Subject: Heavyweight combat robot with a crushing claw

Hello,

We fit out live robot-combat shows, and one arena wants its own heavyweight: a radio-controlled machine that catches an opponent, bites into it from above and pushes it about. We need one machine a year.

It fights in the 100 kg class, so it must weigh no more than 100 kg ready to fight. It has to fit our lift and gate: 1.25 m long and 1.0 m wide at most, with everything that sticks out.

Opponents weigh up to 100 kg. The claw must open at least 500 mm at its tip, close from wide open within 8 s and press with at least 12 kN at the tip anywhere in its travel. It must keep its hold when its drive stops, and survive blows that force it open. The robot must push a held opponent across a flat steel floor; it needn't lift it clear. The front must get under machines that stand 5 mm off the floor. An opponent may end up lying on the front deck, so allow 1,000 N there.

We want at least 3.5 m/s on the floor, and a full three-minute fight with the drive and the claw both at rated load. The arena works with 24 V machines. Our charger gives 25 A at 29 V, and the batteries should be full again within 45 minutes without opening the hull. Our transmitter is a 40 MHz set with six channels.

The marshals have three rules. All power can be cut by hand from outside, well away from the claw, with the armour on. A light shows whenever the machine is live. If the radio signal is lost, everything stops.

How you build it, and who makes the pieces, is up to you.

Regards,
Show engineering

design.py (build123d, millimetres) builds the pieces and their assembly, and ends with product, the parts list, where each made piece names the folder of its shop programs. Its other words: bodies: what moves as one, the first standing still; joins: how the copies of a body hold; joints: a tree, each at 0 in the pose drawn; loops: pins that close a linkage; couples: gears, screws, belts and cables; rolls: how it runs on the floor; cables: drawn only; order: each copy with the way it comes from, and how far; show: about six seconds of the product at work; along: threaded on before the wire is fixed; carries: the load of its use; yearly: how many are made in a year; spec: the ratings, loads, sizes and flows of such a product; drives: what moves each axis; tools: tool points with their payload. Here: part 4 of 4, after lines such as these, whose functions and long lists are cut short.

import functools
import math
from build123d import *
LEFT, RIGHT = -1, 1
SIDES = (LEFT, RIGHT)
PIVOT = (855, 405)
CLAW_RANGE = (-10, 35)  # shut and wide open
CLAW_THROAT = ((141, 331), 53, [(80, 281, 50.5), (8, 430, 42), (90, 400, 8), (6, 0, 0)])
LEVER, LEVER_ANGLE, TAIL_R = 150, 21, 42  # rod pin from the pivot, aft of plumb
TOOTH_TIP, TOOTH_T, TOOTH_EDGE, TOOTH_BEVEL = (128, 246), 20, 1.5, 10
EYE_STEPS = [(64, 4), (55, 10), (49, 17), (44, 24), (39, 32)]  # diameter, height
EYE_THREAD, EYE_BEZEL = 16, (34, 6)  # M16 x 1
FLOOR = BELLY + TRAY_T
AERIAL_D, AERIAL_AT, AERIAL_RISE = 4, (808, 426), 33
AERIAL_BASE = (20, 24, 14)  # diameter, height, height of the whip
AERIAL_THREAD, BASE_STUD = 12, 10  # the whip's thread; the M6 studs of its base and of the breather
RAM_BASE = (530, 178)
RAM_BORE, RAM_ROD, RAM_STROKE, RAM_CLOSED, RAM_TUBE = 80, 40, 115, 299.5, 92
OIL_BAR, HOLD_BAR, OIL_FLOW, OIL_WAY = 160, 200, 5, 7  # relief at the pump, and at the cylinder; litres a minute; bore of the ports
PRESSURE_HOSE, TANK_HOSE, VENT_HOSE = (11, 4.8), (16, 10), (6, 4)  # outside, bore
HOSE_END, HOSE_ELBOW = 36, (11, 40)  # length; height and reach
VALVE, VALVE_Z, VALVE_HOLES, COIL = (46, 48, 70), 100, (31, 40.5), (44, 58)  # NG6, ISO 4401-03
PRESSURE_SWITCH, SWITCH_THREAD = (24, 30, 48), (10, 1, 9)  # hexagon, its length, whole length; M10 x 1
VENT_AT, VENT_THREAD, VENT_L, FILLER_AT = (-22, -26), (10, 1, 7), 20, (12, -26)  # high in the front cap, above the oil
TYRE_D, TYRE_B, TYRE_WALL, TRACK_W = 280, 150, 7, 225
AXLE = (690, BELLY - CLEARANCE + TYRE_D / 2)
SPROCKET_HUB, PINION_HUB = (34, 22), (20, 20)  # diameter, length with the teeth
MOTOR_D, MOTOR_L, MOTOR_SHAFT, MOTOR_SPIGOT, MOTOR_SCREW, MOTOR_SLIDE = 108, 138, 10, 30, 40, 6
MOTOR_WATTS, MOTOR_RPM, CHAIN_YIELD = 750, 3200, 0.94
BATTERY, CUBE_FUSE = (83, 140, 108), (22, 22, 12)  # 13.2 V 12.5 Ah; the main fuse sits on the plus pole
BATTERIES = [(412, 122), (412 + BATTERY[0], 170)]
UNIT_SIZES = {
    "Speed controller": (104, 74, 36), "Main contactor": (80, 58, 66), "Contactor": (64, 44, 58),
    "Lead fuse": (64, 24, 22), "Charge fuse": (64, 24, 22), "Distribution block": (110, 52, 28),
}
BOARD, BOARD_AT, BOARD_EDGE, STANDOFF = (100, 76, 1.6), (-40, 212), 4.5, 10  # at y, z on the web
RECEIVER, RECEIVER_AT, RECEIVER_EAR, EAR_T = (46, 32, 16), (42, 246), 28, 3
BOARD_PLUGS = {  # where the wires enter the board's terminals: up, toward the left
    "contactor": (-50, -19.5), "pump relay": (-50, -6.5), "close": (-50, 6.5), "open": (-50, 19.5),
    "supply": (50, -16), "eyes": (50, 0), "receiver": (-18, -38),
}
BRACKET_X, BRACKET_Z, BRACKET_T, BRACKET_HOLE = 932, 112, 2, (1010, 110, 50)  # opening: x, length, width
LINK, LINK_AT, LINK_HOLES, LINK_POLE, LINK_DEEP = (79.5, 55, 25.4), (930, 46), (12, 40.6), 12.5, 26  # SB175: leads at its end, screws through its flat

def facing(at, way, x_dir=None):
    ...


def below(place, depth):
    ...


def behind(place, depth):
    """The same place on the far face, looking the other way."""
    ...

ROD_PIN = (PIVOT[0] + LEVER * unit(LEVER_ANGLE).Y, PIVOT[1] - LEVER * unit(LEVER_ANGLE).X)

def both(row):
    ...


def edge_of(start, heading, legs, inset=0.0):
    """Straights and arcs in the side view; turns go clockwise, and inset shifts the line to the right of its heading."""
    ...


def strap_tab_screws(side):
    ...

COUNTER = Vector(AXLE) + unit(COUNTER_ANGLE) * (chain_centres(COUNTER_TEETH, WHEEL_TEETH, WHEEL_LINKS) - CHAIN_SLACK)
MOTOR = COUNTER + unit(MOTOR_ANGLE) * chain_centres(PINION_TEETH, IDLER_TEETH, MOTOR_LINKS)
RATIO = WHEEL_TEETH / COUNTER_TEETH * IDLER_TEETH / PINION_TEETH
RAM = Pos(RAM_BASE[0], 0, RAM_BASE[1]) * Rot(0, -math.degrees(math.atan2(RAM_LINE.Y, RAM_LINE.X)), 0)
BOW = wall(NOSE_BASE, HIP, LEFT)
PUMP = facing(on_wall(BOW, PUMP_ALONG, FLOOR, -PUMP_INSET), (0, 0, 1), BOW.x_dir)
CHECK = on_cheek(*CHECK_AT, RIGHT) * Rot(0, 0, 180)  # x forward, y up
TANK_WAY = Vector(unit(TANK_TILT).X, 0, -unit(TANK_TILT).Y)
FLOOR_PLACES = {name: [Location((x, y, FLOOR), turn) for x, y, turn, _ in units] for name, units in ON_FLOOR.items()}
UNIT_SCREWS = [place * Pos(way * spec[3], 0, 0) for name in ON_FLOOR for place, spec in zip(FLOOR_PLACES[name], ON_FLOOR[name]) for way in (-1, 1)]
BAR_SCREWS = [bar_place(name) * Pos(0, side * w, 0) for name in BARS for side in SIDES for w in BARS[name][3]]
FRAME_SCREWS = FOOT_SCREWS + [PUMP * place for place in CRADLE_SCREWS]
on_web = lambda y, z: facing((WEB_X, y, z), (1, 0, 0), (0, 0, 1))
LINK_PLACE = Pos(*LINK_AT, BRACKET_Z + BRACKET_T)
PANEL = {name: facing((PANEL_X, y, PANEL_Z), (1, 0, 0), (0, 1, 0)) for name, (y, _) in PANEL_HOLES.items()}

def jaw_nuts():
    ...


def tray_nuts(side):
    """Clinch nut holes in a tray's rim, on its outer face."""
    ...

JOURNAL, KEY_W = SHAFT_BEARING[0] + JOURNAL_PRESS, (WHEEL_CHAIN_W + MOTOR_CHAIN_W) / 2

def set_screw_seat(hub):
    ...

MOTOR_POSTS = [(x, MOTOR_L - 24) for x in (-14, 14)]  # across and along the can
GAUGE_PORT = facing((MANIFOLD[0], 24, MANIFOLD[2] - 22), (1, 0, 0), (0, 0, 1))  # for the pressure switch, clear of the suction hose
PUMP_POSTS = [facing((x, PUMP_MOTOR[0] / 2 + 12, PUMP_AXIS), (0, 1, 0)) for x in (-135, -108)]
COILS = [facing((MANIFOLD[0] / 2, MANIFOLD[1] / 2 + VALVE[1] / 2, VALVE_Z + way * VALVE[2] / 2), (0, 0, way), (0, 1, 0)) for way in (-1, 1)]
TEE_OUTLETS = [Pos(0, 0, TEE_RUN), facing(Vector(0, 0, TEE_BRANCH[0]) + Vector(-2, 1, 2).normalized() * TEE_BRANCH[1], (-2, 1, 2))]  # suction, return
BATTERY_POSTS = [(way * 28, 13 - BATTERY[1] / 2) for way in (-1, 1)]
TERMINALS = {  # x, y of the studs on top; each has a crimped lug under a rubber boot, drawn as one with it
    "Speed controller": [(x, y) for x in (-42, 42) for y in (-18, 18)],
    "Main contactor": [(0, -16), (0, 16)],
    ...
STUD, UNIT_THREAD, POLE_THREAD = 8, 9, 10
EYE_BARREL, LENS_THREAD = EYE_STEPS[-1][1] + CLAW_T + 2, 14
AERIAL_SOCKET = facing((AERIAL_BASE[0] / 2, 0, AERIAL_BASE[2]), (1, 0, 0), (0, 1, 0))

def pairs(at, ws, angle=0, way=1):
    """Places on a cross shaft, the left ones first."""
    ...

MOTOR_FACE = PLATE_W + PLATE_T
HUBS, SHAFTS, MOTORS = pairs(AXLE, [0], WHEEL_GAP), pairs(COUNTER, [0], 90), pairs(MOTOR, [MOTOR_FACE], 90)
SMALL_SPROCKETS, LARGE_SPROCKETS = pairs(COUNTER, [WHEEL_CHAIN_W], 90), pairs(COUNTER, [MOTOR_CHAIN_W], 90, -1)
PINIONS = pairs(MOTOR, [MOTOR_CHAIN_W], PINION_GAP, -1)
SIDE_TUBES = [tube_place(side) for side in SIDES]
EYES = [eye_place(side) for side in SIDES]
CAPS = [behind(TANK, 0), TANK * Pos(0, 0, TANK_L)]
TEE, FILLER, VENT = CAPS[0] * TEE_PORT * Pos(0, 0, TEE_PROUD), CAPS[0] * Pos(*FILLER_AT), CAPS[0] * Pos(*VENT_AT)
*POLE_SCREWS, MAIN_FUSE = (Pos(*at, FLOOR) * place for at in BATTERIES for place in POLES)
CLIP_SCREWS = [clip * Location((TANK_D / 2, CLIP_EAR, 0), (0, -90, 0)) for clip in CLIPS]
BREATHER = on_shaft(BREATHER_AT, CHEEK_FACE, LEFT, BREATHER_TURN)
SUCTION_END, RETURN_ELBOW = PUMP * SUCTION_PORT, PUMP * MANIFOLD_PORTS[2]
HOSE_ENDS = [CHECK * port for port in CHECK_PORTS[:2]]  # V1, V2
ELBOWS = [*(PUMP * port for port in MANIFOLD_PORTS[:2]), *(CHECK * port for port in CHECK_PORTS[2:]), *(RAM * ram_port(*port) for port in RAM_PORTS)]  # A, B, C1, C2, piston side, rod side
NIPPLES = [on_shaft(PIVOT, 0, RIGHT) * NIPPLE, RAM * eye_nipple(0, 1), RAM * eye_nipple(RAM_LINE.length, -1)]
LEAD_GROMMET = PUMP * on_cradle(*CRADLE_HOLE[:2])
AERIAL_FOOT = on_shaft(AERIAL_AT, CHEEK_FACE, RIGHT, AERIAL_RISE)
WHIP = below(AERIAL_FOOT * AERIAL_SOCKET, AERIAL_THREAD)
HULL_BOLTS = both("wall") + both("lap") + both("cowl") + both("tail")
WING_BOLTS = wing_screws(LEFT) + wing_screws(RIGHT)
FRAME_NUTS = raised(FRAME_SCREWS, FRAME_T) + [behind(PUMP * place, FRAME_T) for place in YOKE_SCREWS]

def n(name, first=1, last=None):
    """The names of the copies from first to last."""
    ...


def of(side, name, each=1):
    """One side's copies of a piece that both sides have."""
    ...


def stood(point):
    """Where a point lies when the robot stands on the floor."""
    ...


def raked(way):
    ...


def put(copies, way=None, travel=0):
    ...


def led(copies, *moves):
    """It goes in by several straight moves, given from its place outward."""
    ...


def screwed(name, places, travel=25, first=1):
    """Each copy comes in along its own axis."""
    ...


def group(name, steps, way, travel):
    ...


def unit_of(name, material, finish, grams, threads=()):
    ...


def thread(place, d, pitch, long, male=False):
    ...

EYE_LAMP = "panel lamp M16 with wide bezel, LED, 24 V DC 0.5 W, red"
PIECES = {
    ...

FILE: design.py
    "Eye lamp": unit_of(EYE_LAMP, "PA6", "white plastic", 16, [thread(Location(), EYE_THREAD, 1, EYE_BARREL, True), thread(Pos(0, 0, EYE_BEZEL[1]), LENS_THREAD, 1, 5)]),
    "Eye lens": unit_of(EYE_LAMP, "PC", "red plastic", 2, [thread(Location(), LENS_THREAD, 1, 4, True)]),
    "Aerial base": unit_of("insulated aerial base, M6 stud, M4 socket", "PA6", "black plastic", 18, [thread(Location(), 6, 1, BASE_STUD, True), thread(AERIAL_SOCKET, AERIAL_D, 0.7, AERIAL_THREAD + 1)]),
}

NAME = {LEFT: "left", RIGHT: "right"}
UP, DOWN, AHEAD, AFT = (0, 0, 1), (0, 0, -1), (-1, 0, 0), (1, 0, 0)
BODIES = {
    "frame": ["Left cheek-1"],
    "claw": ["Left claw plate-1", "Right claw plate-1", "Outer strip-1", "Inner strip-1", "Tooth-1", "Tube web-1", "Pivot tube-1", "Grease nipple-1", "Cylinder pin-2", *n("Circlip", 3, 4), *n("Pin boss", 3, 4)]
    + [copy for name in ("Side tube", "Eye boot", "Eye lamp", "Eye lens", "Bush") for copy in n(name, 1, 2)],
    "barrel": ["Cylinder barrel-1", *n("Banjo", 5, 6), "Grease nipple-2"],
    "rod": ["Cylinder rod-1", "Grease nipple-3"],
}
SEAMS = {
    "Keel-1": ["Jaw plate-1", "Jaw tongue-1", "Front bar-1", "Lower bulkhead-1"], "Jaw plate-1": ["Jaw tongue-1"], "Spine back-1": ["Lower bulkhead-1", "Upper bulkhead-1"],
    "Thrust web-1": ["Lower bulkhead-1"], "Left cheek-1": ["Pump cradle-1"], "Right cheek-1": ["Battery frame-1"],
    "Tube web-1": n("Side tube", 1, 2), "Side tube-1": ["Side tube-2"], "Nose-1": ["Nose tip-1", "Nose floor-1"], "Tank tube-1": ["Front cap-1", "Rear cap-1"],
    "Deck-1": ["Front rib-1", "Rear rib-1", "Bow prong-1"], "Bow strut-1": ["Bow prong-1", "Left armour-1"],
}
JOINS = [[a, b, "weld"] for a in SEAMS for b in SEAMS[a]]  # MIG; the side tubes, the cowl and the tank by TIG
CLINCHED = {"Battery strap-1": n("Strap nut", 1, 2), "Jaw plate-1": n("Jaw nut", 1, 6), "Battery frame-1": n("Frame nut", 1, 2), "Pump cradle-1": n("Frame nut", 3, 6), "Link bracket-1": n("Link nut", 1, 2)}
JOINS += [[sheet, nut, "press"] for sheet in CLINCHED for nut in CLINCHED[sheet]]
JOINS += [["Battery strap-1", "Battery pad-1", "glue"], ["Tank tee-1", "Pick-up pipe-1", "solder"]] + [["Tank tube-1", clip, "clamp"] for clip in n("Tank clip", 1, 2)]
JOINTS = [
    {"name": "claw", "type": "hinge", "on": "frame", "moves": "claw", "at": stood((PIVOT[0], 0, PIVOT[1])), "axis": [0, 1, 0], "range": list(CLAW_RANGE)},
    {"name": "cylinder base", "type": "hinge", "on": "frame", "moves": "barrel", "at": stood((RAM_BASE[0], 0, RAM_BASE[1])), "axis": [0, 1, 0]},
    {"name": "cylinder rod", "type": "slide", "on": "barrel", "moves": "rod", "at": stood((ROD_PIN[0], 0, ROD_PIN[1])), "axis": raked(Plane(RAM).x_dir)},
]
BITE = math.pi / 4 * RAM_BORE**2 * OIL_BAR / 10 * LEVER / 1000  # N m at the relief pressure
CLAW_SPEED = 6.5  # degrees a second, at the pump's flow
WHEEL_TORQUE = MOTOR_WATTS / (MOTOR_RPM * math.pi / 30) * RATIO * CHAIN_YIELD
DRIVES = [{"joint": "claw", "by": ["Cylinder barrel-1", "Cylinder rod-1"], "rated": round(0.9 * BITE, -2), "peak": round(BITE, -2), "speed": CLAW_SPEED, "brake": True}]  # the brake is the counterbalance valve
CROSS_BARS = ["Middle bar-1", "Rear bar-1", "Tail bar-1"]
COUPLES, SPINE, CLAW, RUNNING_GEAR, SHELL = [], [], [], [], []

for side in SIDES:
    name, title, out, inward = NAME[side], NAME[side].title(), (0, side, 0), (0, -side, 0)
    mine = functools.partial(of, side)
    cheek, plate, tray, armour, cowl, motor_plate = (f"{title} {piece}-1" for piece in ("cheek", "claw plate", "tray", "armour", "cowl", "motor plate"))
    posts, (base_boss, rod_boss) = n("Post", 1, 5) if side == LEFT else n("Post", 6, 8), n("Pin boss", 1, 4)[side == RIGHT :: 2]
    hub_bearings, shaft_bearings = (list(map(list, zip(mine(f"{kind} bearing inner ring", 2), mine(f"{kind} bearing outer ring", 2)))) for kind in ("Hub", "Shaft"))
    set_screws, wing_nuts = n("Sprocket set screw", 1, 4)[side == RIGHT :: 2], mine("Wing nut", 4)
    BODIES[f"{name} wheel"] = mine("Hub") + mine("Wheel sprocket") + mine("Sprocket screw", 4) + mine("Rim") + mine("Tyre") + mine("Rim screw", 3) + mine("Centring ring") + mine("Hub bearing outer ring", 2)
    BODIES[f"{name} countershaft"] = mine("Countershaft") + mine("Key") + mine("Small sprocket") + mine("Large sprocket") + set_screws + mine("Shaft bearing inner ring", 2)
    BODIES[f"{name} rotor"] = mine("Motor rotor") + mine("Motor key") + mine("Pinion") + mine("Pinion set screw")
    for body, at, w in (("wheel", Vector(AXLE), TRACK_W), ("countershaft", COUNTER, KEY_W), ("rotor", MOTOR, MOTOR_FACE)):
        JOINTS.append({"name": f"{name} {body}", "type": "hinge", "on": "frame", "moves": f"{name} {body}", "at": stood((at.X, side * w, at.Y)), "axis": [0, -1, 0]})
    COUPLES += [
        {"follows": f"{name} countershaft", "drive": f"{name} wheel", "between": mine("Small sprocket") + mine("Wheel sprocket"), "belt": mine("Wheel chain")[0]},
        {"follows": f"{name} rotor", "drive": f"{name} countershaft", "between": mine("Pinion") + mine("Large sprocket"), "belt": mine("Motor chain")[0]},
    ]
    DRIVES.append({"joint": f"{name} wheel", "by": mine("Drive motor") + mine("Motor rotor"), "rated": round(WHEEL_TORQUE), "peak": round(3 * WHEEL_TORQUE), "speed": round(6 * MOTOR_RPM / RATIO)})

    on_the_cheek = [*mine("Pivot boss"), *mine("Strap pad"), *mine("Axle collar"), base_boss, *posts]
    JOINS += [[cheek, piece, "weld"] for piece in ["Keel-1", "Spine back-1", "Lower bulkhead-1", "Upper bulkhead-1", "Thrust web-1", "Rear web-1", "Link bracket-1", *CROSS_BARS, *on_the_cheek]]
    JOINS += [[plate, piece, "weld"] for piece in ("Outer strip-1", "Inner strip-1", "Tooth-1", "Tube web-1", "Pivot tube-1", rod_boss)]
    JOINS += [[a, b, "weld"] for a, b in (("Nose-1", *mine("Nose band")), (armour, "Deck-1"), (armour, "Front rib-1"), (armour, "Rear rib-1"), (armour, *mine("Side prong")), (armour, *mine("Side strut")), (*mine("Side prong"), *mine("Side strut")), (cowl, "Cowl back-1"))]
    pressed = {"Pivot tube-1": mine("Bush"), f"{title} guard strap-1": mine("Guard nut"), tray: mine("Tray nut", 5), armour: mine("Lap nut", 2), "Deck-1": wing_nuts[:2], cowl: wing_nuts[2:], mine("Hub")[0]: mine("Hub bearing outer ring", 2), mine("Countershaft")[0]: mine("Shaft bearing inner ring", 2)}
    JOINS += [[seat, piece, "press"] for seat, pieces in pressed.items() for piece in pieces]

    SPINE.append(put(on_the_cheek, out, 40))
    CLAW += [put([plate], out, 40), *([put(["Tube web-1"], inward, 20)] if side == LEFT else []), put([rod_boss], out, 40), put(mine("Side tube"), Plane(SIDE_TUBES[side == RIGHT]).z_dir, 80)]
    seats = [Plane(places[side == RIGHT] * set_screw_seat(hub)).z_dir for places, hub in ((SMALL_SPROCKETS, SPROCKET_HUB), (LARGE_SPROCKETS, SPROCKET_HUB), (PINIONS, PINION_HUB))]
    RUNNING_GEAR += [
        put(mine("Bearing housing"), out, 20), put(mine("Housing screw", 3), out, 25), put(mine("Housing nut", 3), inward, 10),
        *group(f"{name} hub", [put(mine("Hub")), put(hub_bearings[0], inward, 25), put(mine("Bearing spacer"), out, 85), put(hub_bearings[1], out, 25), put(mine("Wheel sprocket"), inward, 20), put(mine("Sprocket screw", 4), inward, 25)], out, 100),
        put(mine("Axle washer"), out, 20), put(mine("Axle bolt"), out, 25),
        *group(f"{name} countershaft", [
            put(mine("Countershaft")), put(mine("Key"), UP, 10), put(mine("Small sprocket"), inward, 50), put(mine("Large sprocket"), out, 50),
            put(set_screws[:1], seats[0], 15), put(set_screws[1:], seats[1], 15), put(shaft_bearings[0], inward, 15), put(shaft_bearings[1], out, 15),
        ], out, 20),
        *group(f"{name} motor", [
            put([motor_plate]), put(mine("Drive motor") + mine("Motor rotor"), out, 45), put(mine("Motor washer", 2), inward, 10), put(mine("Motor screw", 2), inward, 25),
            put(mine("Motor key"), Plane(PINIONS[side == RIGHT]).x_dir, 8), put(mine("Pinion"), inward, 25), put(mine("Pinion set screw"), seats[2], 15),
        ], out, 60),
        put(mine("Plate screw", 3), out, 30),
        {"put": mine("Wheel chain"), "in_place": "wound"}, {"put": mine("Motor chain"), "in_place": "wound"},  # each closed by its connecting link
        put(mine("Chain slipper"), UP, 60), put(mine("Slipper washer"), out, 10), put(mine("Slipper screw"), out, 50), put(mine("Slipper nut"), inward, 10),
        put(mine("Centring ring"), out, 15), put(mine("Rim") + mine("Tyre"), out, 60), put(mine("Rim screw", 3), out, 25),
        *group(f"{name} tray", [put([tray]), *screwed("Tray nut", [behind(place, 0) for place in tray_nuts(side)], 10, 1 + 5 * (side == RIGHT))], DOWN, 60),
    ]
    SHELL += [put([armour], out, 30), put(mine("Side prong"), out, 20), put(mine("Side strut"), out, 20)]

inside = lambda places: [behind(place, 0) for place in places]
ORDER = [
    put(["Left cheek-1"]), put(["Keel-1", "Spine back-1", "Rear web-1", *CROSS_BARS], (0, 1, 0), 20), put(["Lower bulkhead-1", "Upper bulkhead-1"], AFT, 20), put(["Thrust web-1"], Plane(RAM).x_dir, 20),
    *group("link bracket", [put(["Link bracket-1"]), put(n("Link nut", 1, 2), DOWN, 8)], (0, 1, 0), 20), put(["Right cheek-1"], (0, 1, 0), 300),
    *group("jaw", [put(["Jaw plate-1"]), *screwed("Jaw nut", inside(jaw_nuts()), 8)], AHEAD, 40), put(["Jaw tongue-1"], UP, 100), put(["Front bar-1"], DOWN, 20), *SPINE,
    *group("battery frame", [put(["Battery frame-1"]), *screwed("Frame nut", FRAME_NUTS[:2], 6)], (0, 1, 0), 20),
    *group("pump cradle", [put(["Pump cradle-1"]), *screwed("Frame nut", FRAME_NUTS[2:], 6, 3)], (0, -1, 0), 20),
    *screwed("Lead grommet", [LEAD_GROMMET], 10), put(["Loom grommet-1"], (0, -1, 0), 15), put(["Loom grommet-2", *n("Hose grommet", 1, 2)], (0, 1, 0), 15),
    *group("check valve", [put(["Check valve-1"]), *screwed("Hose end", HOSE_ENDS, 15), *screwed("Banjo", ELBOWS[2:4], 15, 3)], Plane(CHECK).z_dir, 20),
    put(n("Check valve screw", 1, 2), Plane(CHECK).z_dir, 45), *(led([nut], Plane(CHECK).z_dir * -45, (-40, 0, 0), (0, 0, -260)) for nut in n("Check valve nut", 1, 2)),
    *screwed("Breather", [BREATHER], 15), *screwed("Aerial base", [AERIAL_FOOT], 15), *screwed("Stud nut", inside([BREATHER, AERIAL_FOOT]), 10),
    {"group": "cylinder", "steps": [put(["Cylinder barrel-1", "Cylinder rod-1"]), *screwed("Banjo", ELBOWS[4:], 15, 5), *screwed("Grease nipple", NIPPLES[1:], 15, 2)]},
    put(["@cylinder"], (RAM * Rot(0, -22, 0)).x_axis.direction, 620) | {"turn": {"at": stood((RAM * Pos(125, 0, 0)).position), "axis": [0, -1, 0], "angle": 22}},
    put(["Cylinder pin-1"], (0, -1, 0), 160), put(["Circlip-1"], (0, -1, 0), 10), put(["Circlip-2"], (0, 1, 0), 10),
    put(["Axle sleeve-1"], DOWN, 150), put(["Axle-1"], (0, -1, 0), 300), *RUNNING_GEAR, put(n("Tray screw", 1, len(BAR_SCREWS + FRAME_SCREWS)), DOWN, 20),
    put(["Tail skid-1"], DOWN, 20), put(["Skid washer-1"], DOWN, 20), put(["Skid screw-1"], DOWN, 30), put(["Contactor-1"], UP, 300),
    *group("power pack", [
        put(["Manifold-1", "Pump motor-1", "Gear pump-1", "Valve-1", *n("Valve coil", 1, 2)]), put(n("Valve screw", 1, 4), -BOW.z_dir, 60), put(n("Gear pump screw", 1, 2), BOW.x_dir, 70),
        *screwed("Suction end", [SUCTION_END], 15), *screwed("Banjo", ELBOWS[:2], 15), *screwed("Return banjo", [RETURN_ELBOW], 15), *screwed("Pressure switch", [PUMP * GAUGE_PORT], 15),
    ], UP, 300), put(n("Pump screw", 1, 2), DOWN, 25), put(["Pump yoke-1"], UP, 60), put(n("Yoke screw", 1, 2), -BOW.x_dir, 15),
    led(["Battery-2"], (0, 0, 30), (-60, 0, 0), (0, 0, 300)), put(["Battery-1"], UP, 300),
    *group("battery strap", [put(["Battery strap-1"]), put(n("Strap nut", 1, 2), UP, 10), put(["Battery pad-1"], DOWN, 20)], UP, 30), put(n("Battery screw", 1, 2), DOWN, 20), put(["Main fuse-1", *n("Pole screw", 1, 3)], UP, 15),
    led(["Main contactor-1"], (0, 0, 8), (170, 0, 0), (0, 0, 400)), led(["Lead fuse-1", "Charge fuse-1"], (0, 0, 8), (125, 0, 0), (0, 70, 0), (0, 0, 400)),
    led(["Distribution block-1"], (0, 0, 8), (0, 60, 0), (0, 0, 400)), put(n("Speed controller", 1, 2), UP, 400), put(n("Unit screw", 1, len(UNIT_SCREWS)), DOWN, 20),
    put(n("Standoff", 1, 4) + ["Receiver-1"], AFT, 20), put(["Switch board-1"], AFT, 20), put(n("Board screw", 1, 4) + n("Receiver screw", 1, 2), AFT, 20),
    put(["Link socket-1"], AFT, 100), put(n("Link screw", 1, 2), UP, 40),
    put(["Radio switch-1"], AHEAD, 25), put(["Switch nut-1", "Power lamp-1", "Charging socket-1"], AFT, 30), put(["Lamp nut-1", "Socket nut-1"], AHEAD, 30),
    *group("tank", [
        put(["Tank tube-1"]), *screwed("Front cap", CAPS[:1], 10), *screwed("Rear cap", CAPS[1:], 10), put(["Tank clip-1"], -TANK_WAY, 70), put(["Tank clip-2"], TANK_WAY, 60),
        *group("tee", [put(["Tank tee-1"]), put(["Pick-up pipe-1"], AFT, 60)], AHEAD, 120), *screwed("Vent tail", [VENT], 15), *screwed("Filler plug", [FILLER], 15),
    ], UP, 120), *screwed("Clip screw", CLIP_SCREWS, 15),
    *(step for side in SIDES for step in group(f"{NAME[side]} guard", [put([f"{NAME[side].title()} guard strap-1"]), put(of(side, "Guard nut"), (0, -side, 0), 10)], UP, 330)),
    *screwed("Guard screw", strap_tab_screws(LEFT) + strap_tab_screws(RIGHT), 15),
    *group("front shell", [put(["Deck-1"]), put(["Front rib-1", "Rear rib-1"], DOWN, 20), *SHELL, put(["Bow strut-1"], BOW.z_dir, 20), put(["Bow prong-1"], UP, 20), *screwed("Lap nut", inside(both("lap")), 10), *screwed("Wing nut", inside(WING_BOLTS[:2]), 10), *screwed("Wing nut", inside(WING_BOLTS[4:6]), 10, 5)], UP, 450),
    *screwed("Deck screw", both("deck"), 15),
    *group("nose", [put(["Nose-1"]), put(["Nose floor-1"], DOWN, 20), put(["Nose tip-1"], AHEAD, 20), put(n("Nose band", 1, 2), AFT, 20)], AHEAD, 150), *screwed("Band screw", both("band"), 15),
    *group("claw", [
        put(["Inner strip-1"]), put(["Outer strip-1"], UP, 20), *CLAW, put(["Tooth-1"], DOWN, 20), put(["Pivot tube-1"], (0, 1, 0), 160),
        put(["Bush-1"], (0, -1, 0), 40), put(["Bush-2"], (0, 1, 0), 40), put(["Grease nipple-1"], AFT, 15),
        *screwed("Eye boot", EYES, 10), *(put(of(side, "Eye lamp") + of(side, "Eye lens"), Plane(eye).z_dir, 45) for side, eye in zip(SIDES, EYES)),
    ], UP, 260),
    put(["Pivot pin-1"], (0, -1, 0), 190), *(put(of(side, "Pivot key"), (0, side, 0), 15) for side in SIDES), *screwed("Keeper", pairs(PIVOT, [0]), 10), *screwed("Keeper bolt", pairs(PIVOT, [0])),
    put(["Cylinder pin-2"], (0, 1, 0), 170), put(["Circlip-3"], (0, -1, 0), 20), put(["Circlip-4"], (0, 1, 0), 20),
    *group("cowl", [
        put(["Cowl back-1"]), put(["Left cowl-1"], (0, -1, 0), 20), put(["Right cowl-1"], (0, 1, 0), 20), *screwed("Wing nut", inside(WING_BOLTS[2:4]), 10, 3), *screwed("Wing nut", inside(WING_BOLTS[6:]), 10, 7),
    ], AFT, 310),
    *screwed("Hull bolt", HULL_BOLTS, 20), *screwed("Guard bolt", both("strap"), 20),
    put(["Left wing-1"], UP, 60), led(["Right wing-1"], (0, 0, 20), (0, 300, 0)), *screwed("Wing bolt", WING_BOLTS, 20), *screwed("Aerial", [WHIP], 20), put(["Link plug-1"], AFT, 130),
]


def cable(d, finish, *corners, last=("frame", 0)):
    """A run through its corners, each rounded to BEND x d; last names the body that carries so many of its last corners."""
    points = [Vector(corner) for corner in corners]
    bodies = ["frame"] * (len(points) - last[1]) + [last[0]] * last[1]
    ways = [(b - a).normalized() for a, b in zip(points, points[1:])]
    run = [(bodies[0], points[0], ways[0])]
    for body, point, into, onward in zip(bodies[1:], points[1:], ways, ways[1:]):
        back = BEND * d * math.tan(math.radians(into.get_angle(onward) / 2))
        run += [(body, point - into * back, into), (body, point + onward * back, onward)]
    run.append((bodies[-1], points[-1], ways[-1]))
    return {"d": d, "finish": finish, "through": [[body, stood(point), raked(way)] for body, point, way in run]}


def leave(place, straight):
    return [place.position, (place * Pos(0, 0, straight)).position]


def enter(place, straight):
    return leave(place, straight)[::-1]


def stud(name, copy, k):
    return (FLOOR_PLACES[name][copy] * Pos(*TERMINALS[name][k], UNIT_SIZES[name][2] + STUD * 0.7)).position


def side_plug(name, copy, x, y):
    """Where a thin lead leaves a unit on the floor, on its face toward (x, y)."""
    long, wide, high = UNIT_SIZES[name]
    return FLOOR_PLACES[name][copy] * facing((x * long / 2, y * wide / 2, high / 2), (x, y, 0))


def link_lead(y):
    return LINK_PLACE * facing((0, y, LINK[2] / 2), (-1, 0, 0))


def panel_tags(name, deep, apart):
    return [behind(PANEL[name] * Pos(way * apart / 2, 0), deep) for way in (-1, 1)]


def pole(battery, k):
    return Vector(*BATTERIES[battery], FLOOR + BATTERY[2] + STUD * 0.7) + Vector(BATTERY_POSTS[k])


def motor_post(side, k):
    return (MOTORS[side == RIGHT] * Pos(MOTOR_D / 2 + 8, *MOTOR_POSTS[k])).position


def board_plug(name):
    u, v = BOARD_PLUGS[name]
    return on_web(*BOARD_AT) * facing((u, v, STANDOFF + BOARD[2] + 4), (u, 0, 0) if abs(u) == BOARD[0] / 2 else (0, v, 0))


def case_plug(at, size, way, off=0, high=0.6):
    """Where a lead leaves a case on the web, upward (way 1) or downward."""
    return on_web(*at) * facing((way * size[0] / 2, off, high * size[2]), (way, 0, 0))


BEND, RED, BLACK, GREY = 3.4, "red rubber", "black rubber", "dark grey rubber"
MAIN_LEAD, PUMP_LEAD, DRIVE_LEAD = 10, 8, 7  # over the insulation of 25, 16 and 10 mm2
TAILS = [place * Pos(0, 0, HOSE_END) for place in (*HOSE_ENDS, SUCTION_END)]
ARMS = [place * facing((HOSE_ELBOW[1], 0, HOSE_ELBOW[0]), (1, 0, 0)) for place in (*ELBOWS, RETURN_ELBOW)]
COIL_PLUGS = [PUMP * place * facing((COIL[0] / 2 + 14, 0, 6), (0, 0, -1)) for place in COILS]
SWITCH_TAGS, LAMP_TAGS, CHARGE_TAGS = panel_tags("Radio switch", BRACKET_T + 14, 8), panel_tags("Power lamp", 24, 6), panel_tags("Charging socket", 26, 8)

EYE_TAGS = [behind(place, EYE_BARREL - EYE_STEPS[-1][1]) for place in EYES]
EYE_LEAD = [Wire(edge_of(*CLAW_THROAT, inset=-13)).position_at(k / 12) + Vector(0, -9, 0) for k in range(11, 3, -1)]

# Rails. 24 V (26.4 at rest), 175 A rated and 335 A at the peak, when it sags to 21.8 V: two batteries in series, 300 A fuse on the
#   plus pole, removable link (the emergency stop), main contactor and fused block, on 25 mm2 silicone leads.
#   Each drive motor, 40 A rated and 120 A at its peak: a 100 A fuse of the block and its speed controller, on 10 mm2 leads.
#   Pump motor, 95 A: the block's 125 A fuse and its contactor, on 16 mm2 leads, and back to the battery.
# 24 V, 2 A: from behind the link through the lead fuse to the power lamp, and on through the radio switch to the switch board and its 5 A fuse.
#   Two valve coils, 1.3 A each, and two contactor coils, 0.35 A each: a MOSFET with a diode each. Eye lamps: direct.
# 5 V, 0.05 A: from the switch board to the receiver, which drives both speed controllers. The pressure switch is the only sensor.
# Charging, 29 V 25 A, with the link in and the radio switch off: from the socket through the charge fuse to the lead fuse's input,
#   and on by the main contactor's input and the link to the batteries, on 4 mm2 leads up to the contactor.
# Leads to coils, eye lamps and the receiver have two or more cores. Ties that bundle leads and hoses are left out
# Hoses. Pressure: thermoplastic, SAE 100R8, 345 bar. Suction and return: nitrile.
CABLES = [
    cable(TANK_HOSE[0], GREY, *leave(TEE * TEE_OUTLETS[0], 45), (560, -215, 283), *enter(TAILS[2], 75)),  # suction hose
    cable(TANK_HOSE[0], GREY, *leave(TEE * TEE_OUTLETS[1], 12), (585, -294, 285), (536, -285, 194), *enter(ARMS[6], 39)),  # return hose
    cable(VENT_HOSE[0], BLACK, *leave(VENT * Pos(0, 0, VENT_L), 23), (687, -139, 349), (692, -91, 360), *enter(BREATHER * facing((26, 0, 7), (1, 0, 0)), 19)),  # breather hose
    cable(PRESSURE_HOSE[0], BLACK, *leave(ARMS[0], 27), (550, -115, 130), (552, -75, 92), (552, 20, 84), *enter(TAILS[0], 70)),  # valve A to the check valve
    cable(PRESSURE_HOSE[0], BLACK, *leave(ARMS[1], 30), (531, -153, 134), (567, -95, 84), (561, 28, 76), *enter(TAILS[1], 85)),  # valve B to the check valve
    cable(PRESSURE_HOSE[0], BLACK, *leave(ARMS[2], 48), (480, 35, 120), *enter(ARMS[4], 60), last=("barrel", 1)),  # check valve to the piston side
    cable(PRESSURE_HOSE[0], BLACK, *leave(ARMS[3], 25), (680, 131, 280), *enter(ARMS[5], 67), last=("barrel", 1)),  # check valve to the rod side
    cable(MAIN_LEAD, BLACK, pole(0, 1), pole(1, 0)),  # battery to battery
    cable(MAIN_LEAD, RED, (MAIN_FUSE * Pos(0, 0, CUBE_FUSE[2] + STUD * 0.7)).position, (570, 122, 152), (566, 112, 70), (570, 30, 62), (760, 34, 66), *enter(link_lead(-LINK_POLE), 105)),  # main fuse to link
    cable(MAIN_LEAD, RED, *leave(link_lead(LINK_POLE), 20), stud("Main contactor", 0, 1)),  # link to main contactor
    cable(MAIN_LEAD, RED, stud("Main contactor", 0, 0), (950, 14, 99), stud("Distribution block", 0, 5)),  # main contactor to block
    cable(MAIN_LEAD, BLACK, pole(0, 0), (405, 50, 154), (458, 55, 148), (487, 79, 87), (541, 80, 74), (558, 8, 52), (960, 2, 47), (1011, -1, 73), stud("Distribution block", 0, 2)),  # battery to block
    cable(PUMP_LEAD, RED, stud("Distribution block", 0, 3), (940, -12, 66), (780, -14, 50), (590, -20, 52), (544, -73, 71), (485, -71, 92), stud("Contactor", 0, 1)),  # block to pump contactor
    cable(PUMP_LEAD, RED, stud("Contactor", 0, 0), (417, -66, 85), (392, -58, 82), (PUMP * PUMP_POSTS[1]).position),  # pump contactor to pump motor
    cable(PUMP_LEAD, BLACK, (PUMP * PUMP_POSTS[0]).position, (314, -52, 129), (307, 77, 115), (363, 71, 136), pole(0, 0)),  # pump motor to battery
    cable(DRIVE_LEAD, RED, stud("Distribution block", 0, 1), (1030, -85, 66), stud("Speed controller", 0, 3)),  # left controller, plus
    cable(DRIVE_LEAD, BLACK, stud("Distribution block", 0, 0), (1060, -85, 66), stud("Speed controller", 0, 2)),  # left controller, minus
    cable(DRIVE_LEAD, RED, stud("Distribution block", 0, 7), (1046, 75, 78), stud("Speed controller", 1, 3)),  # right controller, plus
    cable(DRIVE_LEAD, BLACK, stud("Distribution block", 0, 6), (1044, 75, 63), stud("Speed controller", 1, 2)),  # right controller, minus
    cable(DRIVE_LEAD, RED, stud("Speed controller", 0, 1), (965, -235, 135), (905, -245, 146), motor_post(LEFT, 1)),  # left motor, plus
    cable(DRIVE_LEAD, BLACK, stud("Speed controller", 0, 0), (1030, -228, 85), (955, -275, 142), motor_post(LEFT, 0)),  # left motor, minus
    cable(DRIVE_LEAD, RED, stud("Speed controller", 1, 1), (965, 235, 135), (905, 245, 146), motor_post(RIGHT, 0)),  # right motor, plus
    cable(DRIVE_LEAD, BLACK, stud("Speed controller", 1, 0), (1030, 228, 85), (955, 275, 142), motor_post(RIGHT, 1)),  # right motor, minus
    cable(4, RED, stud("Lead fuse", 0, 0), stud("Charge fuse", 0, 0)),  # lead fuse's input to charge fuse
    cable(4, RED, stud("Charge fuse", 0, 1), (1000, -40, 75), *enter(CHARGE_TAGS[0], 30)),  # charge fuse to socket
    cable(4, BLACK, *leave(CHARGE_TAGS[1], 20), (1040, -30, 95), stud("Distribution block", 0, 4)),  # socket to block
    cable(4, RED, stud("Main contactor", 0, 1), (845, 10, 98), (850, -22, 75), stud("Lead fuse", 0, 0)),  # main contactor's input to lead fuse
    cable(2.5, RED, stud("Lead fuse", 0, 1), (1000, -50, 85), (1030, -59, 125), *enter(SWITCH_TAGS[1], 24)),  # lead fuse to radio switch
    cable(2.5, RED, *leave(SWITCH_TAGS[1], 13), *enter(LAMP_TAGS[0], 19)),  # on to the power lamp
    cable(2.5, BLACK, *leave(LAMP_TAGS[1], 14), (1045, -48, 95), stud("Distribution block", 0, 0)),  # power lamp to block
    cable(2.5, RED, *leave(SWITCH_TAGS[0], 25), (1022, -30, 275), *enter(board_plug("supply") * Pos(0, 2.5), 14)),  # radio switch to board
    cable(2.5, BLACK, *leave(board_plug("supply") * Pos(0, -2.5), 21), (1028, -9, 280), (1050, 2, 120), stud("Distribution block", 0, 4)),  # board to block
    cable(4, BLACK, *leave(board_plug("contactor"), 25), (995, -28, 95), (959, 34, 69), *enter(side_plug("Main contactor", 0, 1, 0), 20)),  # main contactor's coil
    cable(4, BLACK, *leave(board_plug("pump relay"), 32), (915, -34, 128), (780, -28, 55), (575, -32, 49), (548, -87, 68), (505, -70, 50), *enter(side_plug("Contactor", 0, 0, 1), 14)),  # pump contactor's coil
    cable(5, BLACK, *leave(board_plug("close"), 32), (915, -46, 127), (780, -40, 62), (601, -40, 63), (557, -50, 100), (537, -79, 102), *enter(COIL_PLUGS[0], 19)),  # valve coil, close
    cable(5, BLACK, *leave(board_plug("open"), 32), (915, -58, 128), (780, -48, 80), (600, -45, 95), (557, -51, 110), (541, -79, 110), *enter(COIL_PLUGS[1], 40)),  # valve coil, open, with two cores for the pressure switch
    cable(3, BLACK, *leave(PUMP * GAUGE_PORT * facing((PRESSURE_SWITCH[0] / 2 - 1, 0, PRESSURE_SWITCH[2] - 6), (1, 0, 0)), 60), *enter(PUMP * COILS[1] * facing((COIL[0] / 2 + 8, -14, 20), (0, -1, 0)), 30)),  # pressure switch to that coil's plug
    cable(4, BLACK, *leave(board_plug("receiver"), 15), *enter(case_plug(RECEIVER_AT, RECEIVER, -1, 11), 12)),  # receiver's supply and two channels
    cable(3, BLACK, *leave(case_plug(RECEIVER_AT, RECEIVER, -1), 30), (1005, 9, 150), (1005, 0, 85), (1016, -69, 48), *enter(side_plug("Speed controller", 0, 1, 0), 17)),  # left controller's signal
    cable(3, BLACK, *leave(case_plug(RECEIVER_AT, RECEIVER, -1, -11), 30), (1005, 85, 150), (1010, 76, 51), *enter(side_plug("Speed controller", 1, 1, 0), 17)),  # right controller's signal
    cable(3, BLACK, *leave(case_plug(RECEIVER_AT, RECEIVER, 1), 19), (992, 94, 301), (900, 98, 345), (815, 96, 372), (AERIAL_FOOT * Rot(0, 0, 90) * Pos(AERIAL_BASE[0] / 2, 0, 8)).position),  # aerial lead
    cable(4, BLACK, *leave(board_plug("eyes"), 50), (930, -30, 350), (880, -20, 330), (845, -12, 362), *EYE_LEAD, (237, -5, 482), *enter(EYE_TAGS[0], 16), last=("claw", 12)),  # eye lamps, with slack under the pivot
    cable(4, BLACK, (EYE_TAGS[0] * Pos(0, 4)).position, (EYE_TAGS[1] * Pos(0, 4)).position, last=("claw", 2)),
]

product = {
    "name": "Heavyweight combat robot with a hydraulic crushing claw",
    "yearly": 1,
    "pieces": PIECES,
    "bodies": BODIES,
    "joins": JOINS,
    "joints": JOINTS,
    "loops": [{"between": ["rod", "claw"], "at": stood((ROD_PIN[0], 0, ROD_PIN[1])), "axis": [0, 1, 0]}],
    "couples": COUPLES,
    "drives": DRIVES,
    "tools": [{"on": "Tooth-1", "at": stood((TOOTH_TIP[0], 0, TOOTH_TIP[1])), "payload_kg": 100}],  # an opponent is held and pushed, not lifted clear
    "rolls": {"along": [-1, 0, 0], "wheels": [["left wheel", "Tyre-1"], ["right wheel", "Tyre-2"]]},
    "carries": [{"on": ["Deck-1"], "newtons": 1000}],  # an opponent that lies on it
    "cables": CABLES,
    "order": ORDER,
    "show": [
        {"move": {"claw": 13, "roll": 450}, "seconds": 13 / CLAW_SPEED},
        {"move": {"claw": CLAW_RANGE[0]}, "seconds": round((13 - CLAW_RANGE[0]) / CLAW_SPEED + 0.05, 1)},
        {"move": {"claw": 0, "roll": 0}, "seconds": round(-CLAW_RANGE[0] / CLAW_SPEED + 0.05, 1)},
    ],
    "spec": {
        "grams": 99100,  # estimated, ready to fight, from the class limit of 100 kg; 3.7 kg of it are oil, hoses, leads and weld beads
        "volts": 24,
        # The bite isn't a load from outside: it closes from the tooth through the work, the jaw tongue and the spine
        "loads": [{"joint": "claw", "newtons": round(1000 * BITE / math.dist(PIVOT, TOOTH_TIP), -2)}, {"in": "Cylinder barrel-1", "bar": HOLD_BAR}],
        "flows": [{"of": "oil", "in": stood(below(TEE * TEE_OUTLETS[1], 3).position), "out": stood(below(TEE * TEE_OUTLETS[0], 3).position)}],  # through the tank, which is vented
    },
}
